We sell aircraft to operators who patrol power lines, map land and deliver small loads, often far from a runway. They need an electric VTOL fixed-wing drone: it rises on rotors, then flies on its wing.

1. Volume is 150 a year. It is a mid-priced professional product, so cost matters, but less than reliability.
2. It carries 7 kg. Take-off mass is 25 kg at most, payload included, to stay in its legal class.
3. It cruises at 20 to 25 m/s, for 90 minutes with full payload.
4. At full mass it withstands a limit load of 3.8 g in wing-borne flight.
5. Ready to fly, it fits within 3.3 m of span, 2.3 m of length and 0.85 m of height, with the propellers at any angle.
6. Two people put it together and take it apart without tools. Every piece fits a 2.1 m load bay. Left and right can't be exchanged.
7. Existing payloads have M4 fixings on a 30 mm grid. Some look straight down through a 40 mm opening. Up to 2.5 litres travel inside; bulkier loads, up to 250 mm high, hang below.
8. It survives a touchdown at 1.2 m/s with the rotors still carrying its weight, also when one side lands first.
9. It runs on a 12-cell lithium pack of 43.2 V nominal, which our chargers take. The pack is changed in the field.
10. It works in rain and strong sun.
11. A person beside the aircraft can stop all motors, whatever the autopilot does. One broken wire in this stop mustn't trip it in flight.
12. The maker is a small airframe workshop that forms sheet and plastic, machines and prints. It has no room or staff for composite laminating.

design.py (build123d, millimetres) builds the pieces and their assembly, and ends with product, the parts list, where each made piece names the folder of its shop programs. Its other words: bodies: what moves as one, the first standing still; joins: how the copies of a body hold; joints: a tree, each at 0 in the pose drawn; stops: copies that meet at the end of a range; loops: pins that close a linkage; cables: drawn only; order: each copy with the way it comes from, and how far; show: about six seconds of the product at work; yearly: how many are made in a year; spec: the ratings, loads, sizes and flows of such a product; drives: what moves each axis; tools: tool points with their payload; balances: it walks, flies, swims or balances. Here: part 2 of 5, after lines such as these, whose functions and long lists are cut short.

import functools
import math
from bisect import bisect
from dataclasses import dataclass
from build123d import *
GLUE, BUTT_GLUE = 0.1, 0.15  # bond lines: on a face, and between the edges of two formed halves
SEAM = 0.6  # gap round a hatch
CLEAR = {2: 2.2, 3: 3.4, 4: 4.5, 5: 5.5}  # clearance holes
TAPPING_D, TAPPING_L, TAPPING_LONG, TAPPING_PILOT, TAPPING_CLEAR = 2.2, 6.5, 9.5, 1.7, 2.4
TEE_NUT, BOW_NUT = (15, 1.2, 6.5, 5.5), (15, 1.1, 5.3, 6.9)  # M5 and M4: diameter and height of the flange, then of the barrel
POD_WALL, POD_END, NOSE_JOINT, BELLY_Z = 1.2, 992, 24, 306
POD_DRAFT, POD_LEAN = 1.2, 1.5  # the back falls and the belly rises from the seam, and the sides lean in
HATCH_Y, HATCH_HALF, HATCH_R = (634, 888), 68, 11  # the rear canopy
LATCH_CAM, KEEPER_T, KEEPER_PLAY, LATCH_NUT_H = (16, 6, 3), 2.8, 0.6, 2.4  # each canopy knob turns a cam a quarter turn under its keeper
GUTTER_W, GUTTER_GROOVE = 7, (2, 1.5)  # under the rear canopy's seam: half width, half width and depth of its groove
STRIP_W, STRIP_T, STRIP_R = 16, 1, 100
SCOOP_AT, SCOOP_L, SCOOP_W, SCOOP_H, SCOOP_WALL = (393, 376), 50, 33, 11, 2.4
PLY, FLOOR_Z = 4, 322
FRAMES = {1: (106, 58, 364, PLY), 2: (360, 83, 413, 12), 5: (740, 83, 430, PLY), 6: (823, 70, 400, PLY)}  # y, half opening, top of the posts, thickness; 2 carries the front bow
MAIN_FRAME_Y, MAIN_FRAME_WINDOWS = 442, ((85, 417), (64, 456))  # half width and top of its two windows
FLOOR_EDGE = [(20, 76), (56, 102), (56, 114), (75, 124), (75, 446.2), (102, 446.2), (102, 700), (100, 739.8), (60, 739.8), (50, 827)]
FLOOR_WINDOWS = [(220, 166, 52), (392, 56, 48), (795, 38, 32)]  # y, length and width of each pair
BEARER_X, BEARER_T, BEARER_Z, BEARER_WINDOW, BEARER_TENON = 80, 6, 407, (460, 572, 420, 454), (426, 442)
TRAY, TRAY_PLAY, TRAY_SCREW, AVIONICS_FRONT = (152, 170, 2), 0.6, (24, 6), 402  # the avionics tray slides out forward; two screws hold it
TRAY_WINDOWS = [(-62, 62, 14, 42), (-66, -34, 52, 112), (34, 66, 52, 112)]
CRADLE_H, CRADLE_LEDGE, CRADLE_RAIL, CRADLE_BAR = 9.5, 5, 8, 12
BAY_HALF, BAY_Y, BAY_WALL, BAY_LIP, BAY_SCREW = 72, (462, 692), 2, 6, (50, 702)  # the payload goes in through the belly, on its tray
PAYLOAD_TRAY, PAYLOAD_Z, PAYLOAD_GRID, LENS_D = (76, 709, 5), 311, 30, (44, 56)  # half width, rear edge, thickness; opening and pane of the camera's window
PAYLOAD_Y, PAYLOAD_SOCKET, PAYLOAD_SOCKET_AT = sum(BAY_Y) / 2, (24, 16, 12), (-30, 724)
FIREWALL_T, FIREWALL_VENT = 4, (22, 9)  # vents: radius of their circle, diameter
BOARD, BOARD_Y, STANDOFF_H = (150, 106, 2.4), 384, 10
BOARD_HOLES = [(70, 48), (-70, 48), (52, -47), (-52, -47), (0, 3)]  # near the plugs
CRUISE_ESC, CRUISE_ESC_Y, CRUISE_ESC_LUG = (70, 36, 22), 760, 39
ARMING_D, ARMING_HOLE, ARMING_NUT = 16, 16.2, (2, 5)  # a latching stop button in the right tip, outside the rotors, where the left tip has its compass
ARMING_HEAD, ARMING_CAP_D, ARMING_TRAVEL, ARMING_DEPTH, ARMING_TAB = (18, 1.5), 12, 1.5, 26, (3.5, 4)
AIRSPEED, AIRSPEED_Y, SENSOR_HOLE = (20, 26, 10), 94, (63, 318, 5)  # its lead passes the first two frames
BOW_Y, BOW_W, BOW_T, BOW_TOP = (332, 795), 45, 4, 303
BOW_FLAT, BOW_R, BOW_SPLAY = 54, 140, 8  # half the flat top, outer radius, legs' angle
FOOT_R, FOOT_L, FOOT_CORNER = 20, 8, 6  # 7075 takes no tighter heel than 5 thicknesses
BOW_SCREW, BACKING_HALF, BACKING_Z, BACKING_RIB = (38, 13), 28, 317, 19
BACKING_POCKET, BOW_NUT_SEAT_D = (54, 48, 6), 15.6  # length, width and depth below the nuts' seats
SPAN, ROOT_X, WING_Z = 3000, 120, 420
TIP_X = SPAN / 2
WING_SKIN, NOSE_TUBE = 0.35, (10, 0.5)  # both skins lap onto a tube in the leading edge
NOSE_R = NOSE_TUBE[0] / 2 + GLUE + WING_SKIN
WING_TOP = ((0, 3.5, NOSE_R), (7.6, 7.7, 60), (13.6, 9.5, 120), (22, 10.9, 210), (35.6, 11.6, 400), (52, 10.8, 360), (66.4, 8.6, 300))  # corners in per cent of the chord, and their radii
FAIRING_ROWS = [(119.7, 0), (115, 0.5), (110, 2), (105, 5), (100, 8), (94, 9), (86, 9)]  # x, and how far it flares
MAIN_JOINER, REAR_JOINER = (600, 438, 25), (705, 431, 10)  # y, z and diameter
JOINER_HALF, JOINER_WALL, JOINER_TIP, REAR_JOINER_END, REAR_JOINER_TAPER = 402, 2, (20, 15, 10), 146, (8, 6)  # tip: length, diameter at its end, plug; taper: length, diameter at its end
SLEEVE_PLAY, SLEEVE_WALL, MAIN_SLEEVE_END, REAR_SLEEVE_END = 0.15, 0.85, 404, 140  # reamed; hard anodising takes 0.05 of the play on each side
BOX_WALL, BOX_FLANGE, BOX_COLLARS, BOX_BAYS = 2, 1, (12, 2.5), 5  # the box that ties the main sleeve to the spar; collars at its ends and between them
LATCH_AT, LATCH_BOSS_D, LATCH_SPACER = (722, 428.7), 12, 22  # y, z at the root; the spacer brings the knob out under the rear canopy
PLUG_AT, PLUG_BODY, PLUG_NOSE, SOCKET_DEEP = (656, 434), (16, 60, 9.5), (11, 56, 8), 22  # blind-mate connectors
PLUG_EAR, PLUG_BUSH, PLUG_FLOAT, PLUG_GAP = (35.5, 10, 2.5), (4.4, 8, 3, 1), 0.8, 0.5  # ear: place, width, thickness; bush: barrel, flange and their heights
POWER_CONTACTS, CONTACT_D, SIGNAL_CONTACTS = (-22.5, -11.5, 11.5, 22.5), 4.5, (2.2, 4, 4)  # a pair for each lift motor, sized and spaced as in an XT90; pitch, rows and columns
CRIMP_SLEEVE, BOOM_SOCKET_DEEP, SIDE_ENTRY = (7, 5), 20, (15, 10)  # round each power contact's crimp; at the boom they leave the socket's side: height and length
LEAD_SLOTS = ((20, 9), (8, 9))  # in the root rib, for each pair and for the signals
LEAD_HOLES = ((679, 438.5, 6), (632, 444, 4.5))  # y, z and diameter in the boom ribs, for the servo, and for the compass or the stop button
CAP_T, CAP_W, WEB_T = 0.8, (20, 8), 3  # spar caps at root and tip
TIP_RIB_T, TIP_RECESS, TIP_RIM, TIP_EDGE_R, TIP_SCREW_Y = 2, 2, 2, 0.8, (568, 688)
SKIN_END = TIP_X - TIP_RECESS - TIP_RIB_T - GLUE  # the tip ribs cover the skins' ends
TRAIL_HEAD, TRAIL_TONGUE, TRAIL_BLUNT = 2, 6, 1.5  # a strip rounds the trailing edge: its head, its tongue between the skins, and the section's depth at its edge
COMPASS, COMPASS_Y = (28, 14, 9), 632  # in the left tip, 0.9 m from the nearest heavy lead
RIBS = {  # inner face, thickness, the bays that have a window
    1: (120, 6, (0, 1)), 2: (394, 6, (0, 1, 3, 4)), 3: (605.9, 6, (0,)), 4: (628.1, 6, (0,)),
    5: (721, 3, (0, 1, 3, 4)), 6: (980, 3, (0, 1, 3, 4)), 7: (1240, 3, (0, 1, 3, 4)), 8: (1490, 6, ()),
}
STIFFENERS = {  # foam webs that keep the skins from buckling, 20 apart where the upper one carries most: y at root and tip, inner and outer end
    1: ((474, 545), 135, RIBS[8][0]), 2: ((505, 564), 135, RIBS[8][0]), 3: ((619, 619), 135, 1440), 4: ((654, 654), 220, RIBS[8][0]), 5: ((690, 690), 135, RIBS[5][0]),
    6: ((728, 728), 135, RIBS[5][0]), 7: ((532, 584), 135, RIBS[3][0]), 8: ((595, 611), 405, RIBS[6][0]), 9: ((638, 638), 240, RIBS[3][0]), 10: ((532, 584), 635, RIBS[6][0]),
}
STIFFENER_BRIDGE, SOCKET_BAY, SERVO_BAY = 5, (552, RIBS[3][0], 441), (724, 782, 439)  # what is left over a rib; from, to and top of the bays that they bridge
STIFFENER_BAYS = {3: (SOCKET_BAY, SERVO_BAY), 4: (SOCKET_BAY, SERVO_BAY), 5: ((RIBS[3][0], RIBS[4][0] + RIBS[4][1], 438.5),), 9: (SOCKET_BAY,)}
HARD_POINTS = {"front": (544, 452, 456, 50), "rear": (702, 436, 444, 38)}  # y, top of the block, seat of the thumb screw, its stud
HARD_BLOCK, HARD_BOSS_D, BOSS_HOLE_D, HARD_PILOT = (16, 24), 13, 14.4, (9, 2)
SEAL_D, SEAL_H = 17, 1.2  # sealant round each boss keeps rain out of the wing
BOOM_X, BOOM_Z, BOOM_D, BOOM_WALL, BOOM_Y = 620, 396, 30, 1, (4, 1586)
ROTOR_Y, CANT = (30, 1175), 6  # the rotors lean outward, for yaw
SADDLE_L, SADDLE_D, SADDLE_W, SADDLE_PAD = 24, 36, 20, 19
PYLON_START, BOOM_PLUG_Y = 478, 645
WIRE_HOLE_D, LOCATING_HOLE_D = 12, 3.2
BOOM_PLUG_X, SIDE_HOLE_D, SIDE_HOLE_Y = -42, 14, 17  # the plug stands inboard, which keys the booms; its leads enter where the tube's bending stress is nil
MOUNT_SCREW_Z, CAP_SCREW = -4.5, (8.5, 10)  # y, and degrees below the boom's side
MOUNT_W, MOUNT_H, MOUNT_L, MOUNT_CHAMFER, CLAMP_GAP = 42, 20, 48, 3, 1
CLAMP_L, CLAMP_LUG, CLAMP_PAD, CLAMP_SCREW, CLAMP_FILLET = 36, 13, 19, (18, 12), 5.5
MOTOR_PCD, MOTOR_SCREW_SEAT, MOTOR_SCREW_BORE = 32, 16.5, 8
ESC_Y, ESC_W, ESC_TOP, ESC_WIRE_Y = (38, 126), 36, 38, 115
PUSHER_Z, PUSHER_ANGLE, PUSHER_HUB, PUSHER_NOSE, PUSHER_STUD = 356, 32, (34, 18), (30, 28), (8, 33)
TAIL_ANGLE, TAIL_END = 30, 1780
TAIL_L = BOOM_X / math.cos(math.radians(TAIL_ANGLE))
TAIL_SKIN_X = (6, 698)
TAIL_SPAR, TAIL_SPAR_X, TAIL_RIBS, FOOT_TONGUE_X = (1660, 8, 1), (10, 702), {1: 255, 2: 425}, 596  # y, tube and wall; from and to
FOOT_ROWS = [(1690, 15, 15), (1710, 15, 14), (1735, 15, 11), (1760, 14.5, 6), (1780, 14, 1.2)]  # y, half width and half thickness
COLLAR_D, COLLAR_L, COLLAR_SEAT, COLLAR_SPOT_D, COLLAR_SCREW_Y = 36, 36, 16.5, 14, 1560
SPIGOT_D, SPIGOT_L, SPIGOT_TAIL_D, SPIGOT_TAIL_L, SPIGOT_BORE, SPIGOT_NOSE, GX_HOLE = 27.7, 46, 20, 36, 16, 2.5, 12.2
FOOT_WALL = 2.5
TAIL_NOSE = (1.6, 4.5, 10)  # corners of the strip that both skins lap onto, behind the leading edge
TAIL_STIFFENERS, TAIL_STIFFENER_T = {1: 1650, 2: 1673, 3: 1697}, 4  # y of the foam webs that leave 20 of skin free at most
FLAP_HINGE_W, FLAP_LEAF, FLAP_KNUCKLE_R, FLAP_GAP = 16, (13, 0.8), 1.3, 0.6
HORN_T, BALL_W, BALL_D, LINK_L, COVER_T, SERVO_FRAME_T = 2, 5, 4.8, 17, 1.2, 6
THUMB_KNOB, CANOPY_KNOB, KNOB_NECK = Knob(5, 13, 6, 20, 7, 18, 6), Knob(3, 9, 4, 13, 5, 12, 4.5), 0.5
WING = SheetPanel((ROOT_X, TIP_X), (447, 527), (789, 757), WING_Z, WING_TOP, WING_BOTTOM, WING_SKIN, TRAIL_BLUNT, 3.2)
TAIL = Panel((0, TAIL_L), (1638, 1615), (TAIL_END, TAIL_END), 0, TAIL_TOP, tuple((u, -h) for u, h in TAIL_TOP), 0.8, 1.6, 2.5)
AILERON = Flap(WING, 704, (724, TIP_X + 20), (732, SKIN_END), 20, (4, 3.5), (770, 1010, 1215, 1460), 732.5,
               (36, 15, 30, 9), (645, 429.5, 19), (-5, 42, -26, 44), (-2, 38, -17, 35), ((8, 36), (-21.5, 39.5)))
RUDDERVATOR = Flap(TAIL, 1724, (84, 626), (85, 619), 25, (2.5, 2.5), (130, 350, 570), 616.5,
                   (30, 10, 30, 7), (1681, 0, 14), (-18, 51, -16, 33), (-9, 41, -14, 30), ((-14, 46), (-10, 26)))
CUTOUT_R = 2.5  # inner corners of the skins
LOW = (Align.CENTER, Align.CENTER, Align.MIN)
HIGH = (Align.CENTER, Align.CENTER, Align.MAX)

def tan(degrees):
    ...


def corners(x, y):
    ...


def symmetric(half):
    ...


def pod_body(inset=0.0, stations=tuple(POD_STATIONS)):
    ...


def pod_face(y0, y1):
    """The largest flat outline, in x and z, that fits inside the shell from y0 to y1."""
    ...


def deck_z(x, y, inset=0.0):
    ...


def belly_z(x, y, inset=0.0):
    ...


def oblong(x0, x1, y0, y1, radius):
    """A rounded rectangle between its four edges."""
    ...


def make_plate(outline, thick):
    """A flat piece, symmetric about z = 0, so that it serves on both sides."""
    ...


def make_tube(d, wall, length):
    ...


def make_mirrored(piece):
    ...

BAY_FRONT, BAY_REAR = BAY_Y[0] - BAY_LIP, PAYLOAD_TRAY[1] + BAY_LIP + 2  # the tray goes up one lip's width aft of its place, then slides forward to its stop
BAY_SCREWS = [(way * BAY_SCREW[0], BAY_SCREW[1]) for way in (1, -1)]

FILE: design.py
def make_scoop():
    with BuildPart() as scoop:
        with BuildSketch(Plane.YZ):
            Polygon((0, 0), (SCOOP_L, 0), (SCOOP_L, 1.5), (8, SCOOP_H), (0, SCOOP_H), align=None)
        extrude(amount=SCOOP_W / 2, both=True)
        with BuildSketch(Plane.YZ):
            Polygon((0, 0), (SCOOP_L - 10, 0), (SCOOP_L - 10, 1), (8, SCOOP_H - SCOOP_WALL), (0, SCOOP_H - SCOOP_WALL), align=None)
        extrude(amount=SCOOP_W / 2 - SCOOP_WALL, both=True, mode=Mode.SUBTRACT)
    return scoop.part


# A plug's frame has its seat at z = 0, and the socket's mouth ahead of it
MOUTH = PLUG_BODY[2] + PLUG_GAP
ROOT_PLUG, BOOM_PLUG = Pos(ROOT_X, *PLUG_AT) * Rot(0, -90, 0), Pos(BOOM_X + BOOM_PLUG_X, BOOM_PLUG_Y, WING_Z - MOUTH)


def ears(plug=Location(), z=0.0):
    return [plug * Pos(0, way * PLUG_EAR[0], z) for way in (-1, 1)]


@functools.cache
def make_left_root_fairing():
    lead, trail, crest = WING.lead[0], WING.trail[0], WING.height(ROOT_X, spar_y(ROOT_X), 1)
    sections = []
    for x, flare in FAIRING_ROWS:
        def flared(y, z):
            return Vector(x, y - 2 * flare * ((trail - y) / (trail - lead)) ** 4, z - flare * ((crest - z) / (crest - WING_Z)) ** 2 * (trail - y) / (trail - lead))
        sections.append(WING.outline(ROOT_X, 0, trail, flared))
    face = FAIRING_ROWS[0][0]
    with BuildPart() as fairing:
        add(Solid.make_loft(sections))
        add(pod_body(-GLUE), mode=Mode.SUBTRACT)
        with BuildSketch(Plane.YZ.offset(face)):  # lightening pocket
            add(rib_face(WING, ROOT_X, 3))
            split(bisect_by=Plane.YZ.offset(MAIN_JOINER[0] - MAIN_JOINER[2] / 2 - 5), keep=Keep.BOTTOM)
        extrude(amount=-15, mode=Mode.SUBTRACT)
        with Locations(Pos(ROOT_X, *LATCH_AT) * Rot(0, 90, 0)):  # the latch clamps rib, boss and bearer together
            Cylinder(LATCH_BOSS_D / 2, ROOT_X - BEARER_X - BEARER_T - GLUE, align=HIGH)
            Hole(3)
        with BuildSketch(Plane.YZ.offset(face)):
            for y, z, d in (MAIN_JOINER, REAR_JOINER):
                with Locations((y, z)):
                    Circle(d / 2 + 2 * GLUE)
            with Locations(PLUG_AT):
                Rectangle(PLUG_BODY[1] + 0.6, PLUG_BODY[0] + 0.6)
        extrude(amount=-40, mode=Mode.SUBTRACT)
        with BuildSketch(Plane.YZ.offset(face)), Locations(PLUG_AT):  # the wing's plug floats in this recess, and the socket is screwed to its floor
            Rectangle(PLUG_BODY[1] + 3 * PLUG_FLOAT, PLUG_BODY[0] + 3 * PLUG_FLOAT)
            SlotOverall(2 * PLUG_EAR[0] + PLUG_EAR[1] + 3 * PLUG_FLOAT, PLUG_EAR[1] + 3 * PLUG_FLOAT)
        extrude(amount=MOUTH + 2 * PLUG_EAR[2] - ROOT_X + face, dir=(-1, 0, 0), mode=Mode.SUBTRACT)
        with Locations(*ears(ROOT_PLUG, MOUTH + 2 * PLUG_EAR[2])):
            Cylinder(3.5, TAPPING_LONG, align=LOW)
            Cylinder(TAPPING_PILOT / 2, TAPPING_LONG, align=LOW, mode=Mode.SUBTRACT)
    return fairing.part


def make_right_root_fairing():
    return make_mirrored(make_left_root_fairing())


def make_frame(number):
    """A U under the floor, with posts up the sides"""
    y, half, top, thick = FRAMES[number]
    with BuildSketch() as outline:
        add(pod_face(y, y + thick))
        split(bisect_by=Plane.XZ.offset(-top), keep=Keep.TOP)
        add(oblong(-half, half, FLOOR_Z, 500, 1.5), mode=Mode.SUBTRACT)
        if y < MAIN_FRAME_Y:
            with Locations(SENSOR_HOLE[:2]):
                Circle(SENSOR_HOLE[2] / 2, mode=Mode.SUBTRACT)
        if number == 1:
            with Locations((0, BELLY_Z)):
                Rectangle(STRIP_W + 1, 2 * (belly_z(STRIP_W / 2, y, POD_WALL + STRIP_T + 0.3) - BELLY_Z), mode=Mode.SUBTRACT)
        if number == 5:  # the wing bearers' ends lie in these notches
            with Locations((0, BEARER_Z)):
                Rectangle(2 * (BEARER_X + BEARER_T + GLUE), top, align=(Align.CENTER, Align.MIN), mode=Mode.SUBTRACT)
    return make_plate(outline.sketch, thick)


def make_main_frame():
    """The ring behind the front canopy, with mortises for the wing bearers"""
    (wide, shoulder), (narrow, top) = MAIN_FRAME_WINDOWS
    with BuildSketch() as outline:
        add(pod_face(MAIN_FRAME_Y, MAIN_FRAME_Y + PLY))
        add(oblong(-wide, wide, FLOOR_Z, shoulder, 1.5), mode=Mode.SUBTRACT)
        add(oblong(-narrow, narrow, shoulder - 20, top, 10), mode=Mode.SUBTRACT)
        with Locations(*((way * (BEARER_X + BEARER_T / 2), sum(BEARER_TENON) / 2) for way in (1, -1))):
            Rectangle(BEARER_T + 2 * GLUE, BEARER_TENON[1] - BEARER_TENON[0] + 2 * GLUE, mode=Mode.SUBTRACT)
    return make_plate(outline.sketch, PLY)


def motor_screws():
    return corners(*[MOTOR_PCD / 2 * math.sqrt(0.5)] * 2)


def make_firewall():
    with BuildSketch() as outline:
        add(pod_face(POD_END - FIREWALL_T, POD_END).moved(Pos(0, -PUSHER_Z)))
        with Locations(*motor_screws()):
            Circle(CLEAR[4] / 2, mode=Mode.SUBTRACT)
        with PolarLocations(FIREWALL_VENT[0], 4):
            Circle(FIREWALL_VENT[1] / 2, mode=Mode.SUBTRACT)
        Circle(8, mode=Mode.SUBTRACT)
    return make_plate(outline.sketch, FIREWALL_T)


FLOOR_POSTS = [*((x, BOARD_Y + y) for x, y in BOARD_HOLES), *((way * CRUISE_ESC_LUG, CRUISE_ESC_Y) for way in (1, -1))]
TRAY_SCREWS = [(way * TRAY_SCREW[0], TRAY_SCREW[1]) for way in (1, -1)]


def make_floor():
    with BuildSketch() as outline:
        Polygon(*symmetric(FLOOR_EDGE), align=None)
        for y, length, wide in FLOOR_WINDOWS:
            with Locations((wide / 2 + 8, y), (-wide / 2 - 8, y)):
                RectangleRounded(wide, length, 12, mode=Mode.SUBTRACT)
        add(oblong(-BAY_HALF, BAY_HALF, *BAY_Y, HATCH_R), mode=Mode.SUBTRACT)
        with Locations(*FLOOR_POSTS):
            Circle(CLEAR[3] / 2, mode=Mode.SUBTRACT)
        with Locations(*BAY_SCREWS):
            Circle(TEE_NUT[2] / 2 + GLUE, mode=Mode.SUBTRACT)
    return make_plate(outline.sketch, PLY)


def make_tray_cradle():
    """Two grooved rails and the bar that the avionics tray is screwed to; the origin is under the bar's outer edge"""
    half, (wide, length, thick) = BEARER_X - GLUE, TRAY
    with BuildPart() as cradle:
        extrude(oblong(-half, half, 0, length, 1), amount=CRADLE_LEDGE)
        with BuildSketch(Plane.XY.offset(CRADLE_LEDGE)):
            add(oblong(-half, half, CRADLE_BAR, length - CRADLE_BAR, 1))
        extrude(amount=CRADLE_H - CRADLE_LEDGE)
        extrude(oblong(CRADLE_RAIL - half, half - CRADLE_RAIL, CRADLE_BAR - 1, length + CRADLE_BAR, 6), amount=CRADLE_H, mode=Mode.SUBTRACT)
        with Locations((0, length / 2, CRADLE_LEDGE)):
            Box(wide + 2 * TRAY_PLAY, length, thick + TRAY_PLAY, align=LOW, mode=Mode.SUBTRACT)
        with Locations(*TRAY_SCREWS):
            Hole(2)
    return cradle.part


def make_avionics_tray():
    with BuildSketch() as outline:
        add(oblong(-TRAY[0] / 2, TRAY[0] / 2, 0, TRAY[1], 6))
        for edges in TRAY_WINDOWS:
            add(oblong(*edges, 8), mode=Mode.SUBTRACT)
        with Locations(*TRAY_SCREWS):
            Circle(CLEAR[3] / 2, mode=Mode.SUBTRACT)
    return make_plate(outline.sketch, TRAY[2])


def make_payload_tray():
    """The belly's hatch. A payload is screwed to its M4 grid on the bench: on top, or underneath if it is bulky"""
    half, rear, thick = PAYLOAD_TRAY
    with BuildSketch() as outline:
        add(oblong(-half, half, BAY_FRONT - PAYLOAD_Y, rear - PAYLOAD_Y, HATCH_R))
        with Locations(*(place for place in GridLocations(PAYLOAD_GRID, PAYLOAD_GRID, 5, 7) if place.position.length > LENS_D[1] / 2 + 5)):
            Circle(CLEAR[4] / 2, mode=Mode.SUBTRACT)
        with Locations(*((x, y - PAYLOAD_Y) for x, y in BAY_SCREWS)):
            Circle(CLEAR[5] / 2, mode=Mode.SUBTRACT)
        Circle(LENS_D[0] / 2, mode=Mode.SUBTRACT)
    return make_plate(outline.sketch, thick)


def make_camera_window():
    with BuildSketch() as outline:
        Circle(LENS_D[1] / 2)
    return make_plate(outline.sketch, BAY_WALL)


def make_wing_bearer():
    """Carries the joiners: tenoned into the main frame, and let into the fifth. Its top steps down beside the rear canopy's gutter"""
    start, step, end, (low, high) = MAIN_FRAME_Y + PLY, HATCH_Y[0] - GUTTER_W - 2, FRAMES[5][0] + PLY, BEARER_TENON
    top, relief = ([(y, deck_z(BEARER_X + BEARER_T, y, POD_WALL + gap)) for y in (y0 + (y1 - y0) * k / 8 for k in range(9))] for y0, y1, gap in ((start, step, 2 * GLUE), (step, end, KEEPER_T)))
    with BuildSketch() as outline:
        with BuildLine():
            Spline(*top)
            Line(top[-1], relief[0])
            Spline(*relief)
            Polyline(relief[-1], (end, BEARER_Z), (start, BEARER_Z), (start, low), (MAIN_FRAME_Y, low), (MAIN_FRAME_Y, high), (start, high), top[0])
        make_face()
        for y, z, d in (MAIN_JOINER, REAR_JOINER):
            with Locations((y, z)):
                Circle(d / 2 + GLUE, mode=Mode.SUBTRACT)
        with Locations(LATCH_AT):
            Circle(CLEAR[5] / 2, mode=Mode.SUBTRACT)
        with Locations((PLUG_AT[0], PLUG_AT[1] - 2)):
            RectangleRounded(PLUG_BODY[1], PLUG_BODY[0], 4, mode=Mode.SUBTRACT)
        add(oblong(*BEARER_WINDOW, 12), mode=Mode.SUBTRACT)
    return make_plate(outline.sketch, BEARER_T)


# ---------------------------------------------------------------- landing gear


def bow_leg():
    """Length of the straight part of a leg."""
    turn = math.radians(90 - BOW_SPLAY)
    return (BOW_TOP - BOW_T - (BOW_R + FOOT_R) * (1 - math.cos(turn))) / math.sin(turn)


def make_landing_bow():
    """Its flat top lies on z = 0."""
    with BuildPart() as bow:
        with BuildSketch(Plane.XZ):
            with BuildLine():
                top = Line((0, -BOW_T / 2), (BOW_FLAT, -BOW_T / 2))
                knee = JernArc(top @ 1, top % 1, BOW_R - BOW_T / 2, BOW_SPLAY - 90)
                leg = Line(knee @ 1, knee @ 1 + (knee % 1) * bow_leg())
                heel = JernArc(leg @ 1, leg % 1, FOOT_R + BOW_T / 2, 90 - BOW_SPLAY)
                Line(heel @ 1, heel @ 1 + Vector(FOOT_L, 0))
                mirror(about=Plane.YZ)
            trace(line_width=BOW_T)
        extrude(amount=BOW_W / 2, both=True)
        upright = bow.edges().filter_by(Axis.Z).group_by(Axis.X)
        fillet(upright[0] + upright[-1], FOOT_CORNER)
        with Locations(*corners(*BOW_SCREW)):
            Hole(CLEAR[4] / 2, 2 * BOW_T)
    return bow.part


def belly_line(half, lift):
    return [(x, BELLY_Z + lift + abs(x) * tan(POD_DRAFT)) for x in (-half, 0, half)]


def make_bow_pad():
    with BuildPart() as pad:
        with BuildSketch(Plane.XZ):
            Polygon(*((x, z - BOW_TOP) for x, z in [(-BOW_FLAT, BOW_TOP), (BOW_FLAT, BOW_TOP), *belly_line(BOW_FLAT, 0)[::-1]]), align=None)
        extrude(amount=BOW_W / 2, both=True)
        with Locations(*corners(*BOW_SCREW)):
            Hole(CLEAR[4] / 2)
    return pad.part


def make_bow_backing():
    """Bonded to the belly, and by two wide ribs to the floor, whose screws pass between them; a bow's tee nuts are seated on z = 0"""
    high = FLOOR_Z - GLUE - BACKING_Z
    with BuildPart() as backing:
        with BuildSketch(Plane.XZ):
            Polygon(*((x, z - BACKING_Z) for x, z in [*belly_line(BOW_FLAT + 6, POD_WALL + GLUE / 2), (BOW_FLAT + 6, BACKING_Z), (-BOW_FLAT - 6, BACKING_Z)]), align=None)
        extrude(amount=BACKING_HALF - GLUE, both=True)
        with GridLocations(1, 2 * (BACKING_HALF - GLUE) - BACKING_RIB, 1, 2):
            Box(2 * (BOW_FLAT + 6), BACKING_RIB, high, align=LOW)
        with BuildSketch(Plane.XY.offset(high)):
            RectangleRounded(*BACKING_POCKET[:2], 5)
        extrude(amount=-high - BACKING_POCKET[2], mode=Mode.SUBTRACT)
        with Locations(*((x, y, high) for x, y in corners(*BOW_SCREW))):
            CounterBoreHole(BOW_NUT[2] / 2 + GLUE, BOW_NUT_SEAT_D / 2, high)
    return backing.part


# ---------------------------------------------------------------- wing and tail panels

CREST = max(WING_TOP, key=lambda row: row[1])
CAP_LOW = WING_Z + WING.skin + GLUE


def spar_y(x):
    return WING.corner(x, CREST).X


def cap_top(x):
    return WING.height(x, spar_y(x), 1, WING.skin + 2 * GLUE)


def spar_line(z):
    """A frame along the main spar, at the heights that z gives."""
    a, b = (Vector(x, spar_y(x), z(x)) for x in WING.x)
    return Plane(a, x_dir=b - a, z_dir=(b - a).cross(Vector(0, 1, 0))).location


def flap_cutout(flap, way):
    return oblong(*flap.cut, flap.skin_edge(way), flap.hinge_y + 120, CUTOUT_R)


def skin_holes(flap, way):
    """The openings in a skin beside the cut-out, seen from above."""
    holes = [oblong(*flap.box(flap.window, SEAM), 4)] if way < 0 else []
    if flap is AILERON and way < 0:
        x, reach = BOOM_X + BOOM_PLUG_X, PLUG_EAR[0] + PLUG_EAR[1] / 2 + 1
        holes.append(oblong(x - PLUG_BODY[0] / 2 - SIDE_ENTRY[1] - 2, x + PLUG_BODY[0] / 2 + 1, BOOM_PLUG_Y - reach, BOOM_PLUG_Y + reach, 3))
    return holes


def boss_holes(way):
    """Where the hard points pass a wing skin."""
    return [WING.on(BOOM_X, y, way, WING.skin / 2) for y, *_ in HARD_POINTS.values()]


@functools.cache
def make_skin(flap, way):
    """A left skin; the two of a panel end a bond line apart at the nose."""
    panel = flap.panel
    with BuildPart() as shell:
        add(panel.layer(*((ROOT_X, SKIN_END) if panel is WING else TAIL_SKIN_X), way, 0, panel.skin))
        for face in (flap_cutout(flap, way), *skin_holes(flap, way)):
            extrude(face, amount=500, both=True, mode=Mode.SUBTRACT)
        if panel is WING:
            with Locations(*boss_holes(way)):
                Cylinder(BOSS_HOLE_D / 2, 4, mode=Mode.SUBTRACT)
    with BuildPart() as skin:
        add(shell.part.moved(panel.parting.inverse()))
        if panel is TAIL:
            split(bisect_by=Plane.XY.offset(way * BUTT_GLUE / 2), keep=Keep.TOP if way > 0 else Keep.BOTTOM)
    return skin.part


def make_left_upper_wing_skin():
    return make_skin(AILERON, 1)


def make_left_lower_wing_skin():
    return make_skin(AILERON, -1)


def make_right_upper_wing_skin():
    return make_mirrored(make_skin(AILERON, 1))


def make_right_lower_wing_skin():
    return make_mirrored(make_skin(AILERON, -1))


def make_left_upper_tail_skin():
    return make_skin(RUDDERVATOR, 1)


def make_left_lower_tail_skin():
    return make_skin(RUDDERVATOR, -1)


def make_right_upper_tail_skin():
    return make_mirrored(make_skin(RUDDERVATOR, 1))


def make_right_lower_tail_skin():
    return make_mirrored(make_skin(RUDDERVATOR, -1))


def rib_face(panel, x, margin=GLUE):
    """The room inside the skins at x, in y and z."""
    inset = panel.skin + margin
    return Face(panel.outline(x, inset, panel.thins_to(x, panel.rib_tail, inset), lambda y, z: Vector(y, z)))


def web_y(flap):
    """The front face of the web that closes a panel ahead of its control surface."""
    return flap.skin_edge(-1) - WEB_T


def stiffener_y(number, x):
    return WING.between(STIFFENERS[number][0], x)


def stiffener_z(number, x, way):
    """Where a stiffener's square edge meets the skin."""
    return way * min(way * WING.height(x, stiffener_y(number, x) + side * WEB_T / 2, way, WING.skin + GLUE) for side in (1, -1))


def bay_window(x, bay):
    """A rib's window between two of the members that run along the wing. It is lower where a stiffener is let into the rib above it."""
    members = [stiffener_y(1, x), stiffener_y(2, x), spar_y(x), stiffener_y(3, x), stiffener_y(4, x), stiffener_y(5, x) + 4 * (x > AILERON.cut[0])]
    y0, y1 = members[bay] + 4, members[bay + 1] - (4 if bay != 1 else WING.between(CAP_W, x) / 2 + 4)
    drop = STIFFENER_BRIDGE * any(start < x < end and y0 < stiffener_y(k, x) < y1 for k, (_, start, end) in STIFFENERS.items())
    with BuildSketch(mode=Mode.PRIVATE) as opening:
        Polygon(*((y, WING.height(x, y, way, 4.5 + drop * (way > 0))) for y, way in ((y0, -1), (y1, -1), (y1, 1), (y0, 1))), align=None)
        fillet(opening.vertices(), 3)
    return opening.sketch


def rib_pilots(number):
    """y and z of the tapping screws in a rib."""
    if number == 1:
        return [(place.position.Y, place.position.Z) for place in ears(ROOT_PLUG)]
    return [(y, sum(WING.height(TIP_X, y, way) for way in (1, -1)) / 2) for y in TIP_SCREW_Y] if number == 8 else []

def make_wing_rib(number):
    """All but the last drop into slots of the spar web; between root and tip they end behind the nose tube"""
    start, thick, windows = RIBS[number]
    x, middle = start + thick, start + thick / 2
    with BuildSketch() as outline:
        add(rib_face(WING, x))
        if start > AILERON.cut[0]:
            split(bisect_by=Plane.YZ.offset(AILERON.skin_edge(-1) if number == 8 else web_y(AILERON) - GLUE), keep=Keep.BOTTOM)
        if 1 < number < 8:
            split(bisect_by=Plane.YZ.offset(WING.between(WING.lead, x) + NOSE_R + NOSE_TUBE[0] / 2 + GLUE))
        for bay in windows:
            add(bay_window(x, bay), mode=Mode.SUBTRACT)
        if number < 8:
            with Locations((spar_y(middle), cap_top(x) - CAP_T - GLUE + 5), (spar_y(middle), CAP_LOW + CAP_T + GLUE - 5)):
                Rectangle(WING.between(CAP_W, start) + 0.5, 10, mode=Mode.SUBTRACT)
            with Locations((spar_y(middle), WING_Z)):
                Rectangle(WEB_T + 0.4, cap_top(x) - WING_Z + 2 * GLUE, mode=Mode.SUBTRACT)
        for k, (_, inner, outer) in STIFFENERS.items():
            if inner < start < outer:
                with Locations((stiffener_y(k, middle), stiffener_z(k, middle, 1))):
                    Rectangle(WEB_T + 0.8, 2 * (STIFFENER_BRIDGE + 0.3), mode=Mode.SUBTRACT)
        for (y, z, d), end in ((MAIN_JOINER, MAIN_SLEEVE_END), (REAR_JOINER, REAR_SLEEVE_END)):
            if start < end:
                with Locations((y, z)):
                    Circle(d / 2 + SLEEVE_PLAY + SLEEVE_WALL + GLUE, mode=Mode.SUBTRACT)
        for y, z, d in (*((y, z, TAPPING_PILOT) for y, z in rib_pilots(number)), *LEAD_HOLES * (number in (3, 4))):
            with Locations((y, z)):
                Circle(d / 2, mode=Mode.SUBTRACT)
        if number == 1:
            with Locations(PLUG_AT):
                with GridLocations(sum(POWER_CONTACTS[2:]), 1, 2, 1):
                    SlotOverall(*LEAD_SLOTS[0], mode=Mode.SUBTRACT)
                RectangleRounded(*LEAD_SLOTS[1], 2, mode=Mode.SUBTRACT)
            with Locations(LATCH_AT):
                Circle(TEE_NUT[2] / 2 + GLUE, mode=Mode.SUBTRACT)
        if number == 8:
            with Locations((COMPASS_Y, COMPASS_Z)):
                RectangleRounded(COMPASS[0] + 2, COMPASS[1] + 2, 2, mode=Mode.SUBTRACT)
                RectangleRounded(ARMING_HEAD[0] + 5, ARMING_HEAD[0] + 2, 2, mode=Mode.SUBTRACT)  # on the right, the stop button's nut passes here
    return make_plate(outline.sketch, thick)


def tip_outline(way, inset):
    """The section at the tip, in y and z, ahead of (-1) or behind (1) the aileron's gap."""
    x, hinge, trail = SKIN_END, AILERON.hinge_y, WING.between(WING.trail, SKIN_END)
    top, bottom = (Vector(hinge + way * (gap + inset), WING.height(x, hinge, side)) for gap, side in ((2 * FLAP_GAP, 1), (AILERON.gap[way > 0], -1)))
    with BuildSketch(mode=Mode.PRIVATE) as outline:
        add(Face(WING.outline(x, inset, trail - TRAIL_HEAD / 2 - 8 * max(inset, 0), lambda y, z: Vector(y, z))))
        split(bisect_by=Plane(top, z_dir=(top - bottom).cross(Vector(0, 0, way))))
    return outline.sketch


def make_tip_rib():
    """The left tip's cover, screwed to the last rib. It covers both skins' edges, and its rounded rim guards the screws."""
    with BuildPart() as rib:
        with BuildSketch(Plane.YZ):
            add(tip_outline(-1, -GLUE))
        extrude(amount=TIP_RIB_T + TIP_RECESS)
        fillet(rib.faces().sort_by(Axis.X)[-1].edges(), TIP_EDGE_R)
        with BuildSketch(Plane.YZ.offset(TIP_RIB_T)):
            add(tip_outline(-1, TIP_RIM))
        extrude(amount=TIP_RECESS, mode=Mode.SUBTRACT)
        with BuildSketch(Plane.YZ), Locations(*rib_pilots(8)):
            Circle(TAPPING_CLEAR / 2)
        extrude(amount=TIP_RIB_T, mode=Mode.SUBTRACT)
    return rib.part


def make_right_tip_rib():
    """It carries the stop button"""
    with BuildPart() as rib:
        add(make_tip_rib())
        with BuildSketch(Plane.YZ), Locations((COMPASS_Y, COMPASS_Z)):
            Circle(ARMING_HOLE / 2)
        extrude(amount=TIP_RIB_T, mode=Mode.SUBTRACT)
        mirror(about=Plane.YZ, mode=Mode.REPLACE)
    return rib.part


def make_aileron_tip_rib():
    """Its plug is bonded between the left aileron's skins, and its rounded cap covers their ends and the trailing edge's corner."""
    with BuildPart() as rib:
        with BuildSketch(Plane.YZ) as cap:
            add(tip_outline(1, -GLUE))
            fillet(cap.vertices().group_by(Axis.X)[-1], TIP_EDGE_R)
        extrude(amount=TIP_RIB_T + TIP_RECESS)
        fillet(rib.faces().sort_by(Axis.X)[-1].edges(), TIP_EDGE_R / 2)
        with BuildSketch(Plane.YZ):
            Polygon(*flap_rib_points(AILERON, SKIN_END), align=None)
        extrude(amount=-2 * WEB_T)
    return rib.part


def make_right_aileron_tip_rib():
    return make_mirrored(make_aileron_tip_rib())


TRAIL_STRIPS = {"Wing": (ROOT_X, AILERON.cut[0]), "Aileron": AILERON.x}


def trail_ends(which):
    return [Vector(x, WING.between(WING.trail, x), WING_Z) for x in TRAIL_STRIPS[which]]


def trail_length(which):
    start, end = trail_ends(which)
    return math.floor((end - start).length - 0.3)


def trail_section():
    """y from the trailing edge, and z from the wing's underside."""
    inset, head = WING.skin + GLUE, TRAIL_HEAD
    with BuildSketch(mode=Mode.PRIVATE) as section:
        Polygon(*((-y, WING.height(ROOT_X, WING.trail[0] - y, way, inset) - WING_Z) for y, way in ((head + TRAIL_TONGUE, -1), (head, -1), (head, 1), (head + TRAIL_TONGUE, 1))), align=None)
        with Locations((-head / 2, head / 2)):
            Rectangle(head / 2, head, align=(Align.MAX, Align.CENTER))
            Circle(head / 2)
    return section.sketch


def make_trailing_edge(which):
    """An extruded strip: both skins are bonded to its tongue, and end ahead of its round head"""
    with BuildPart() as strip:
        with BuildSketch(Plane.YZ):
            add(trail_section())
        extrude(amount=trail_length(which) / 2, both=True)
    return strip.part


def box_section(x, hollow=False):
    """The room behind the spar web, between caps and skins; or a pocket in it, open to the rear."""
    wall, flange = (BOX_WALL, BOX_FLANGE) if hollow else (0, 0)
    front, step, rear = spar_y(x) + WEB_T / 2 + GLUE + wall, spar_y(x) + WING.between(CAP_W, x) / 2 + 0.3 + flange, stiffener_y(3, x) - WEB_T / 2 - 0.3 + wall
    low, high = CAP_LOW + flange, cap_top(x) - flange
    under_skin = [(y, WING.height(x, y, 1, WING.skin + BUTT_GLUE + flange)) for y in (rear + (step - rear) * k / 3 for k in range(4))]
    points = [(front, low + CAP_T + GLUE), (step, low + CAP_T + GLUE), (step, low), (rear, low), *under_skin, (step, high - CAP_T - GLUE), (front, high - CAP_T - GLUE)]
    return Wire.make_polygon([(x - ROOT_X, y - MAIN_JOINER[0], z - MAIN_JOINER[1]) for y, z in points])


def make_left_sleeve_box():
    """Bonded from rib to rib to the spar's web and caps and to both skins; the main sleeve is bonded in its collars. The origin is at the sleeve's mouth"""
    start, end, (outer, inner) = RIBS[1][0] + RIBS[1][1] + GLUE, RIBS[2][0] - GLUE, BOX_COLLARS
    pitch = (end - start - 2 * outer + inner) / BOX_BAYS
    with BuildPart() as box:
        add(Solid.make_loft([box_section(x) for x in (start, end)], True))
        for k in range(BOX_BAYS):
            add(Solid.make_loft([box_section(start + outer + k * pitch + x, True) for x in (0, pitch - inner)], True), mode=Mode.SUBTRACT)
        with BuildSketch(Plane.YZ):
            Circle(sleeve_section(MAIN_JOINER)[0] / 2 + BUTT_GLUE)
        extrude(amount=MAIN_SLEEVE_END - ROOT_X, mode=Mode.SUBTRACT)
    return box.part


def make_right_sleeve_box():
    return make_mirrored(make_left_sleeve_box())


def stiffener_frame(number):
    """x along it from the root, y up from the floor."""
    root, tip = (Vector(x, stiffener_y(number, x), 0) for x in WING.x)
    return Plane(root, x_dir=tip - root, z_dir=(tip - root).cross(Vector(0, 0, 1))).location


def make_stiffener(number):
    """Rigid foam, bonded to both skins and notched over the ribs"""
    _, start, end = STIFFENERS[number]
    stretch, end = math.hypot(1, stiffener_y(number, 1) - stiffener_y(number, 0)), end - 2 * GLUE
    stations = [start + (end - start) * k / 8 for k in range(9)]
    ribs = [(x, x + thick, stiffener_z(number, x + thick / 2, 1) - STIFFENER_BRIDGE) for x, thick, _ in RIBS.values() if start < x < end]

    def point(x, way):
        return (x - ROOT_X) * stretch, stiffener_z(number, x, way)

    with BuildSketch() as outline:
        with BuildLine():
            Spline(*(point(x, 1) for x in stations))
            Polyline(point(end, 1), point(end, -1), point(start, -1), point(start, 1))
        make_face()
        for x0, x1, top in (*ribs, *STIFFENER_BAYS.get(number, ())):
            with Locations(((x0 - ROOT_X) * stretch - 0.4, top)):
                Rectangle((x1 - x0) * stretch + 0.8, top - WING_Z, align=(Align.MIN, Align.MAX), mode=Mode.SUBTRACT)
    return make_plate(outline.sketch, WEB_T)


COMPASS_Z = sum(WING.height(TIP_X, COMPASS_Y, way) for way in (1, -1)) / 2
NOSE_TUBE_ENDS = [Vector(x, *tuple(WING.arcs(x, 1)[0][0])[:2]) for x in (ROOT_X + RIBS[1][1] + 0.5, RIBS[8][0] - 0.5)]
NOSE_TUBE_L = round((NOSE_TUBE_ENDS[1] - NOSE_TUBE_ENDS[0]).length - 0.5)


def make_nose_tube():
    return make_tube(*NOSE_TUBE, NOSE_TUBE_L)


SPAR_X = (ROOT_X + 0.5, RIBS[8][0] - 0.4)
SPAR_STRETCH = math.hypot(1, spar_y(1) - spar_y(0))


def along_spar(x):
    return (x - ROOT_X) * SPAR_STRETCH


def make_spar_cap():
    with BuildSketch() as outline:
        Polygon(*((along_spar(x), way * WING.between(CAP_W, x) / 2) for x, way in zip((*SPAR_X, *SPAR_X[::-1]), (-1, -1, 1, 1))), align=None)
    return make_plate(outline.sketch, CAP_T)


def make_spar_web():
    with BuildSketch() as outline:
        Polygon(*((along_spar(x), CAP_LOW + CAP_T + GLUE) for x in SPAR_X), *((along_spar(x), cap_top(x) - CAP_T - GLUE) for x in SPAR_X[::-1]), align=None)
        for start, thick, _ in list(RIBS.values())[:-1]:
            with Locations((along_spar(start + thick / 2), cap_top(start + thick))):
                Rectangle(thick + 0.4, cap_top(start + thick) - WING_Z, mode=Mode.SUBTRACT)
    return make_plate(outline.sketch, WEB_T)


def web_outline(flap, x0, x1, y):
    """A web whose rear face lies at y, notched for the hinges' leaves."""
    panel, inset = flap.panel, flap.panel.skin + GLUE
    with BuildSketch(mode=Mode.PRIVATE) as outline:
        Polygon(*((x, panel.height(x, y, way, inset)) for x, way in ((x0, -1), (x1, -1), (x1, 1), (x0, 1))), align=None)
        with Locations(*((x, panel.height(x, y, 1, inset)) for x in flap.hinges)):
            Rectangle(FLAP_HINGE_W + 1, 2 * (FLAP_LEAF[1] + 0.3), mode=Mode.SUBTRACT)
    return outline.sketch


def make_wing_rear_web():
    return make_plate(web_outline(AILERON, AILERON.cut[0] + GLUE, RIBS[8][0] - GLUE, AILERON.skin_edge(-1)), WEB_T)


def make_tail_rear_web():
    return make_plate(web_outline(RUDDERVATOR, RUDDERVATOR.cut[0] + GLUE, FOOT_TONGUE_X - GLUE, RUDDERVATOR.skin_edge(-1)), WEB_T)


def make_main_joiner():
    return make_tube(MAIN_JOINER[2], JOINER_WALL, 2 * JOINER_HALF)


def make_joiner_tip():
    """Leads the wing's sleeve onto the main joiner"""
    (long, end_d, plug), radius = JOINER_TIP, MAIN_JOINER[2] / 2
    with BuildPart() as tip:
        Cone(radius - 0.2, end_d / 2, long, align=LOW)
        Cylinder(radius - JOINER_WALL - 0.2, plug, align=HIGH)
        chamfer(tip.edges().filter_by(GeomType.CIRCLE).group_by(Axis.Z)[0], 0.5)
        Cylinder(radius - JOINER_WALL - 2, plug, align=HIGH, mode=Mode.SUBTRACT)
        Cone(radius - JOINER_WALL - 2, end_d / 2 - 2, long, align=LOW, mode=Mode.SUBTRACT)
    return tip.part


def make_rear_joiner():
    """A pin that sets one wing's incidence; the wing meets it after the main joiner and before the connector"""
    (taper, end_d), radius, long = REAR_JOINER_TAPER, REAR_JOINER[2] / 2, REAR_JOINER_END - BEARER_X
    with BuildPart() as pin:
        Cylinder(radius, long - taper, align=LOW)
        with Locations((0, 0, long)):
            Cone(radius, end_d / 2, taper, align=HIGH)
    return pin.part


def sleeve_section(joiner):
    return joiner[2] + 2 * (SLEEVE_PLAY + SLEEVE_WALL), SLEEVE_WALL


def make_main_sleeve():
    return make_tube(*sleeve_section(MAIN_JOINER), MAIN_SLEEVE_END - ROOT_X)


def make_rear_sleeve():
    return make_tube(*sleeve_section(REAR_JOINER), REAR_SLEEVE_END - ROOT_X)


SPACER_SECTION = (LATCH_BOSS_D, 3.4)


def make_latch_spacer():
    return make_tube(*SPACER_SECTION, LATCH_SPACER)


def make_socket_seat():
    """Bonded to the inner boom rib: the boom's socket is screwed to it from below, and its mouth is the origin"""
    (at, wide, thick), rib = PLUG_EAR, RIBS[3][0] - GLUE - BOOM_X - BOOM_PLUG_X
    with BuildPart() as seat:
        with BuildSketch(Plane.XY.offset(2 * thick)):
            add(oblong(-wide / 2, rib, -at - wide / 2, at + wide / 2, 1))
            Rectangle(2 * (rib - 2), PLUG_BODY[1] + 1, mode=Mode.SUBTRACT)
        extrude(amount=TAPPING_LONG)
        with Locations(*ears(z=2 * thick)):
            Cylinder(TAPPING_PILOT / 2, TAPPING_LONG, align=LOW, mode=Mode.SUBTRACT)
    return seat.part


def make_hard_point(which):
    """Bonded between the boom ribs, with the boom as its jig; z = 0 is the face that bears on the saddle"""
    _, top, seat, _ = HARD_POINTS[which]
    with BuildPart() as point:
        with BuildSketch(Plane.XY.offset(1)):
            RectangleRounded(*HARD_BLOCK, 2)
        extrude(amount=top - WING_Z - 1)
        Cylinder(HARD_BOSS_D / 2, seat - WING_Z, align=LOW)
        Cylinder(HARD_PILOT[0] / 2 - 0.1, HARD_PILOT[1] - 0.2, align=HIGH)
        chamfer(point.edges().group_by(Axis.Z)[0], 0.4)
        Hole(CLEAR[5] / 2)
    return point.part


def make_boss_seal(which):
    """It fills the gap between a hard point's boss and the upper skin; the origin is the hard point's"""
    y = HARD_POINTS[which][0]
    with BuildPart(mode=Mode.PRIVATE) as bead:
        with BuildSketch(Plane.XZ):
            Polygon((0, -WING.skin), (BOSS_HOLE_D / 2 - 0.05, -WING.skin), (BOSS_HOLE_D / 2 - 0.05, 0.05), (SEAL_D / 2, 0.05), (SEAL_D / 2, 0.3), (HARD_BOSS_D / 2 - 1, SEAL_H), (0, SEAL_H), align=None)
        revolve(axis=Axis.Z)
    with BuildPart() as seal:
        add(bead.part.moved(Pos(-BOOM_X, -y, -WING_Z) * WING.on(BOOM_X, y, 1, 0)))
        Cylinder(HARD_BOSS_D / 2 + 0.05, 50, align=LOW, mode=Mode.SUBTRACT)
    return seal.part


def make_servo_frame():
    with BuildSketch() as outline:
        x0, x1, y0, y1 = AILERON.box(AILERON.window, 6)
        add(oblong(AILERON.cut[0] + GLUE, x1, y0, y1, 3))
        add(oblong(*AILERON.box(AILERON.bay), 2), mode=Mode.SUBTRACT)
        with Locations(*((place.position.X, place.position.Y) for place in AILERON.cover_screws)):
            Circle(TAPPING_PILOT / 2, mode=Mode.SUBTRACT)
    return make_plate(outline.sketch, SERVO_FRAME_T)


@functools.cache
def make_servo_cover(flap):
    """A left hatch, which carries the servo on two posts; its origin is the servo's shaft"""
    panel, (x0, x1, y0, y1) = flap.panel, flap.box(flap.window)
    with BuildPart() as hatch:
        add(panel.layer(x0 - 5, x1 + 5, -1, panel.skin + GLUE - COVER_T, panel.skin + GLUE))
        extrude(oblong(x0, x1, y0, y1, 4 - SEAM), amount=500, both=True, mode=Mode.INTERSECT)
        for lug in flap.lugs:
            reach = lug.position.Z - panel.height(lug.position.X, lug.position.Y, -1, panel.skin - 0.5) - 1
            with Locations(lug * Pos(0, 0, -1)):
                Cylinder(2.7, reach, align=HIGH)
                Hole(TAPPING_PILOT / 2, 12)
        with Locations(flap.shaft * Pos(HORN_T / 2, 0, 0)):
            Box(HORN_T + 2, 22, 40, mode=Mode.SUBTRACT)
        with Locations(*flap.cover_screws):
            Hole(TAPPING_CLEAR / 2, 3)
    with BuildPart() as cover:
        add(hatch.part.moved(flap.shaft.inverse()))
    return cover.part


def make_left_wing_servo_cover():
    return make_servo_cover(AILERON)


def make_right_wing_servo_cover():
    return make_mirrored(make_servo_cover(AILERON))


def make_left_tail_servo_cover():
    return make_servo_cover(RUDDERVATOR)


def make_right_tail_servo_cover():
    return make_mirrored(make_servo_cover(RUDDERVATOR))


def flap_skin_place(flap, way):
    """The middle plane of a control surface's flat skin, at its front edge."""
    panel, x = flap.panel, flap.x[0]
    if way > 0:
        return flap.hinge(x) * Pos(0, FLAP_GAP, FLAP_KNUCKLE_R + GLUE + panel.skin / 2)
    y = flap.hinge_y + flap.gap[1]
    return Pos(x, y, panel.height(x, y, -1, panel.skin / 2)) * Rot(math.degrees(math.atan(panel.slope(-1))), 0, 0)


def horn_root(flap):
    """From where to where the horn passes the lower skin."""
    start = flap.hinge_y + flap.gap[1] + WEB_T + GLUE
    return start, start + 16


def make_flap_skin(flap, way):
    panel, place, length = flap.panel, flap_skin_place(flap, way), flap.x[1] - flap.x[0]
    trail = [(x, panel.skin_end(x, way)) for x in flap.x]
    near, far = ((place.inverse() * Pos(x, y, panel.height(x, y, way, panel.skin / 2))).position.Y for x, y in trail)
    with BuildSketch() as outline:
        Polygon((0, 0), (length, 0), (length, far), (0, near), align=None)
        if way < 0:
            start, end = (y - place.position.Y for y in horn_root(flap))
            with Locations((flap.horn_x + HORN_T / 2 - flap.x[0], (start + end) / 2)):
                Rectangle(HORN_T + 1.4, end - start + 0.6, mode=Mode.SUBTRACT)
    return make_plate(outline.sketch, panel.skin)


def make_flap_spar(flap):
    return make_plate(web_outline(flap, *flap.x, flap.hinge_y + flap.gap[1] + WEB_T), WEB_T)


def flap_rib_points(flap, x):
    panel, inset = flap.panel, flap.panel.skin + GLUE
    start, end = horn_root(flap)[0], panel.thins_to(x, panel.rib_tail if panel is WING else 2, inset)
    return [(y, panel.height(x, y, way, inset)) for y, way in ((start, -1), (end, -1), (end, 1), (start, 1))]


def make_flap_rib(flap, x):
    with BuildSketch() as outline:
        Polygon(*flap_rib_points(flap, x + WEB_T), align=None)
    return make_plate(outline.sketch, WEB_T)


def make_horn(flap):
    """The end rib of a control surface, with its horn; the origin is on the hinge line."""
    points, (start, end) = flap_rib_points(flap, flap.horn_x + HORN_T), horn_root(flap)
    eye, skin = (flap.hinge_y, flap.output[1] - flap.output[2]), flap.panel.height(flap.horn_x, start, -1) - 0.6
    with BuildSketch() as outline:
        with Locations((-flap.hinge_y, -flap.frame.position.Z)):
            Polygon(*points, align=None)
            Polygon((start, points[0][1] + 3), (start, skin), (eye[0] - 1, eye[1] + 3.8), (eye[0] + 1, eye[1] - 3.8), (end, skin - 1), (end, points[0][1] + 3), align=None)
            with Locations(eye):
                Circle(4)
                Circle(CLEAR[2] / 2, mode=Mode.SUBTRACT)
    return make_plate(outline.sketch, HORN_T)


def make_tail_rib(number):
    x = TAIL_RIBS[number]
    with BuildSketch() as outline:
        add(rib_face(TAIL, x))
        split(bisect_by=Plane.YZ.offset(web_y(RUDDERVATOR) - GLUE), keep=Keep.BOTTOM)
        split(bisect_by=Plane.YZ.offset(TAIL.between(TAIL.lead, x) + TAIL_NOSE[-1] + GLUE))
        with Locations((TAIL_SPAR[0], 0)):
            Circle(TAIL_SPAR[1] / 2 + GLUE, mode=Mode.SUBTRACT)
        with Locations(*((y, -0.3) for y in TAIL_STIFFENERS.values())):
            Rectangle(TAIL_STIFFENER_T + 0.4, 20, align=(Align.CENTER, Align.MIN), mode=Mode.SUBTRACT)
    return make_plate(outline.sketch, WEB_T)


def make_tail_stiffener(number):
    """Rigid foam, bonded to both skins and halved over the ribs"""
    start, end, y = RUDDERVATOR.cut[0] + 2 * GLUE, FOOT_TONGUE_X - 2 * GLUE, TAIL_STIFFENERS[number]
    upper = [(x, min(TAIL.height(x, y + side * TAIL_STIFFENER_T / 2, 1, TAIL.skin + GLUE) for side in (1, -1))) for x in (start + (end - start) * k / 8 for k in range(9))]
    lower = [(x, -z) for x, z in upper]
    with BuildSketch() as outline:
        with BuildLine():
            Spline(*upper)
            Line(upper[-1], lower[-1])
            Spline(*lower)
            Line(lower[0], upper[0])
        make_face()
        with Locations(*((x + WEB_T / 2, 0) for x in TAIL_RIBS.values())):
            Rectangle(WEB_T + 0.8, 20, align=(Align.CENTER, Align.MAX), mode=Mode.SUBTRACT)
    return make_plate(outline.sketch, TAIL_STIFFENER_T)


TAIL_NOSE_ENDS = [Vector(x, TAIL.between(TAIL.lead, x), 0) for x in (RUDDERVATOR.cut[0] + 0.5, FOOT_TONGUE_X - 0.2)]
TAIL_NOSE_L = round((TAIL_NOSE_ENDS[1] - TAIL_NOSE_ENDS[0]).length - 0.5)


def tail_nose_section():
    x, y, _ = TAIL_NOSE_ENDS[0]
    upper = [(aft, round(TAIL.height(x, y + aft, 1, TAIL.skin + GLUE), 1)) for aft in TAIL_NOSE]
    return [*((aft, -z) for aft, z in upper), *upper[::-1]]


def make_tail_nose_strip():
    with BuildPart() as strip:
        with BuildSketch(Plane.YZ):
            Polygon(*tail_nose_section(), align=None)
        extrude(amount=TAIL_NOSE_L)
    return strip.part


def make_tail_spar():
    return make_tube(*TAIL_SPAR[1:], TAIL_SPAR_X[1] - TAIL_SPAR_X[0])


def make_apex_joiner():
    """The ridge of the tail, with a tongue bonded into each panel; the origin is on the ridge"""
    end = RUDDERVATOR.cut[0]
    with BuildPart() as arm:
        add(TAIL.solid(-8, TAIL_SKIN_X[0] - GLUE))
        add(TAIL.solid(0, end, TAIL.skin + GLUE, 1.2))
        with BuildSketch():
            add(oblong(12, end - 3, 1667, 1715, 5))
            add(oblong(12, end - 3, 1719, 1760, 5))
            add(oblong(12, end - 3, 1644, 1653, 4))
        extrude(amount=12, both=True, mode=Mode.SUBTRACT)
        with BuildSketch(Plane.YZ.offset(TAIL_SPAR_X[0] - GLUE)):
            with Locations((TAIL_SPAR[0], 0)):
                Circle(TAIL_SPAR[1] / 2 + GLUE)
        extrude(amount=end, mode=Mode.SUBTRACT)
    with BuildPart() as joiner:
        add(arm.part.moved(Pos(0, -TAIL_END, 0) * Rot(0, TAIL_ANGLE, 0)))
        split(bisect_by=Plane.YZ)
        mirror(about=Plane.YZ)
    return joiner.part


@functools.cache
def make_left_tail_foot():
    """Ends the boom and carries the panel; its tongue holds the servo's hatch. The origin is on the boom's axis, at its end."""
    flap, start = RUDDERVATOR, BOOM_Y[1] + GLUE
    planes = [Plane((TAIL_L, y, 0), x_dir=(1, 0, 0), z_dir=(0, 1, 0)) for y in (start, *(row[0] for row in FOOT_ROWS))]
    with BuildPart() as foot:
        for plane, (_, wide, thick) in zip(planes[1:], FOOT_ROWS):
            with BuildSketch(plane):
                Ellipse(wide, thick)
        loft()
        with BuildSketch(planes[0]):
            Circle(BOOM_D / 2)
        extrude(amount=FOOT_ROWS[0][0] - start)
        add(TAIL.solid(TAIL_SKIN_X[1] + GLUE, TAIL_L - 3))
        with BuildPart():
            add(TAIL.solid(FOOT_TONGUE_X, TAIL_SKIN_X[1] + 1, TAIL.skin + GLUE, 1.2))
            extrude(flap_cutout(flap, -1), amount=12, both=True, mode=Mode.SUBTRACT)
            with BuildSketch():  # servo bay and lightening windows
                add(oblong(*flap.box(flap.bay), 2))
                add(oblong(FOOT_TONGUE_X + 4, TAIL_SKIN_X[1] - 6, 1627, 1653, 5))
                add(oblong(flap.box(flap.window)[1] + 3, TAIL_SKIN_X[1] - 6, 1667, 1716, 5))
                add(oblong(flap.cut[1] + 4, TAIL_SKIN_X[1] - 6, 1721, 1760, 5))
            extrude(amount=12, both=True, mode=Mode.SUBTRACT)
        with BuildSketch(planes[0]):  # the spigot's seat
            Circle(SPIGOT_TAIL_D / 2 + GLUE)
        extrude(amount=SPIGOT_TAIL_L + 0.5, mode=Mode.SUBTRACT)
        with BuildSketch(planes[0]):
            Circle(SPIGOT_BORE / 2 + 1)
        extrude(amount=FOOT_ROWS[1][0] - start, mode=Mode.SUBTRACT)
        with BuildSketch(planes[1]):  # hollow behind the spigot
            Circle(BOOM_D / 2 - FOOT_WALL)
        extrude(amount=start + SPIGOT_TAIL_L + FOOT_WALL - FOOT_ROWS[0][0], mode=Mode.SUBTRACT)
        for plane, (_, wide, thick) in zip(planes[1:-1], FOOT_ROWS):
            with BuildSketch(plane):
                Ellipse(wide - FOOT_WALL, thick - FOOT_WALL)
        loft(mode=Mode.SUBTRACT)
        with BuildSketch(Plane.YZ.offset(flap.horn_x + 30)):  # the servo lead's way
            with Locations((1688, 0)):
                SlotOverall(30, 8)
        extrude(amount=TAIL_L - flap.horn_x - 30, mode=Mode.SUBTRACT)
        with BuildSketch(Plane.YZ.offset(FOOT_TONGUE_X)):
            with Locations((TAIL_SPAR[0], 0)):
                Circle(TAIL_SPAR[1] / 2 + GLUE)
        extrude(amount=TAIL_SPAR_X[1] + GLUE - FOOT_TONGUE_X, mode=Mode.SUBTRACT)
        with Locations(*flap.cover_screws):
            Hole(TAPPING_PILOT / 2, TAPPING_L + 1.5)
    with BuildPart() as centred:
        add(foot.part.moved(Pos(-TAIL_L, -BOOM_Y[1], 0)))
    return centred.part


def make_right_tail_foot():
    return make_mirrored(make_left_tail_foot())


def make_tail_spigot():
    """Plugs into the boom toward +z; its thread for the thumb screw looks toward +y"""
    with BuildPart() as spigot:
        Cylinder(SPIGOT_D / 2, SPIGOT_L, align=LOW)
        Cylinder(SPIGOT_TAIL_D / 2, SPIGOT_TAIL_L, align=HIGH)
        chamfer(spigot.edges().filter_by(GeomType.CIRCLE).group_by(Axis.Z)[-1], 1)
        chamfer(spigot.edges().filter_by(GeomType.CIRCLE).group_by(Axis.Z)[0], 0.5)
        with Locations((0, 0, SPIGOT_L - SPIGOT_NOSE)):
            Cylinder(SPIGOT_BORE / 2, SPIGOT_L + SPIGOT_TAIL_L, align=HIGH, mode=Mode.SUBTRACT)
        Hole(GX_HOLE / 2)
        with Locations(Pos(0, 0, BOOM_Y[1] + GLUE - COLLAR_SCREW_Y) * Rot(-90, 0, 0)):
            Cylinder(THUMB_KNOB.thread / 2, SPIGOT_D, align=LOW, mode=Mode.SUBTRACT)
    return spigot.part


# ---------------------------------------------------------------- booms

# The lift units' frames on the left boom: z along the rotor's axis, y toward the wing
UNITS = [Pos(0, y, 0) * Rot(0, CANT, 0) * Rot(0, 0, turn) for y, turn in zip(ROTOR_Y, (0, 180))]
BOOM_BORE = BOOM_D + 2 * GLUE
CLAMP_SCREWS = corners(*CLAMP_SCREW)
SADDLE_SCREW = Pos(SADDLE_D / 2, 0, 0) * Rot(0, 90, 0)  # on the outboard side, where the tube's bending stress is nil
MOUNT_SCREWS = [Pos(way * MOUNT_W / 2, 0, MOUNT_SCREW_Z) * Rot(0, way * 90, 0) for way in (1, -1)]
CAP_SCREWS = [Pos(0, CAP_SCREW[0], 0) * Rot(0, CANT + way * (90 + CAP_SCREW[1]), 0) * Pos(0, 0, BOOM_D / 2) for way in (1, -1)]


def boom_holes():
    """Place and diameter of each hole through one wall of the left boom."""
    return [*((unit * screw * Pos(0, 0, -MOUNT_W / 2), LOCATING_HOLE_D) for unit in UNITS for screw in MOUNT_SCREWS),
            *((Pos(0, y, 0) * Rot(0, 90, 0), LOCATING_HOLE_D) for y, *_ in HARD_POINTS.values()), *((screw * Pos(0, 0, -BOOM_D / 2), TAPPING_CLEAR) for screw in CAP_SCREWS),
            *((unit * Pos(0, ESC_WIRE_Y, 0), WIRE_HOLE_D) for unit in UNITS), *((Pos(0, BOOM_PLUG_Y + way * SIDE_HOLE_Y, 0) * Rot(0, -90, 0), SIDE_HOLE_D) for way in (-1, 1)),
            (Pos(0, COLLAR_SCREW_Y, 0), CLEAR[5])]


@functools.cache
def make_left_boom():
    with BuildPart() as boom:
        with BuildSketch(Plane.XZ.offset(-BOOM_Y[1])):
            Circle(BOOM_D / 2)
            Circle(BOOM_D / 2 - BOOM_WALL, mode=Mode.SUBTRACT)
        extrude(amount=BOOM_Y[1] - BOOM_Y[0])
        for place, d in boom_holes():
            with Locations(place):
                Cylinder(d / 2, BOOM_D, align=LOW, mode=Mode.SUBTRACT)
    return boom.part


def make_right_boom():
    return make_mirrored(make_left_boom())


def saddle_profile():
    top, side = WING_Z - BOOM_Z, SADDLE_D / 2
    with BuildSketch(mode=Mode.PRIVATE) as profile:
        Polygon(*symmetric([(7, -SADDLE_PAD), (side, -9), (side, 9), (SADDLE_W / 2, top)]), align=None)
        fillet(profile.vertices().filter_by(lambda v: v.Y < top - 1), 8)
        Circle(BOOM_BORE / 2, mode=Mode.SUBTRACT)
    return profile.sketch


def make_saddle():
    with BuildPart() as saddle:
        with BuildSketch(Plane.XZ):
            add(saddle_profile())
        extrude(amount=SADDLE_L / 2, both=True)
        with Locations((0, 0, WING_Z - BOOM_Z)):
            CounterBoreHole(THUMB_KNOB.thread / 2, HARD_PILOT[0] / 2, HARD_PILOT[1], 12)
        with Locations(SADDLE_SCREW):
            Hole(1.5, 6)
    return saddle.part


def pylon_section():
    with BuildSketch(mode=Mode.PRIVATE) as section:
        Polygon(*symmetric([(13.5, 4), (13.5, 9), (SADDLE_W / 2, WING_Z - BOOM_Z - 0.3)]), align=None)
        Circle(BOOM_BORE / 2, mode=Mode.SUBTRACT)
        split(bisect_by=Plane.XZ.offset(-8), keep=Keep.BOTTOM)
    return section.sketch


def make_pylon_nose():
    length = HARD_POINTS["front"][0] - SADDLE_L / 2 - GLUE - PYLON_START
    with BuildPart() as nose:
        with BuildSketch(Plane.XZ):
            add(pylon_section())
        extrude(amount=-length)
        with BuildSketch():
            with Locations((0, length)):
                Ellipse(15, length)
        extrude(amount=30, mode=Mode.INTERSECT)
    return nose.part


def make_pylon():
    """Fills the gap between the saddles; its origin is on the boom's axis, beside the plug."""
    start, end = (HARD_POINTS[which][0] + way * (SADDLE_L / 2 + GLUE) - BOOM_PLUG_Y for which, way in (("front", 1), ("rear", -1)))
    with BuildPart() as pylon:
        with BuildSketch(Plane.XZ.offset(-end)):
            add(pylon_section())
        extrude(amount=end - start)
        extrude(oblong(2 - SADDLE_W / 2, SADDLE_W / 2 - 2, start + 3, end - 3, 4), amount=BOOM_D, mode=Mode.SUBTRACT)
    return pylon.part
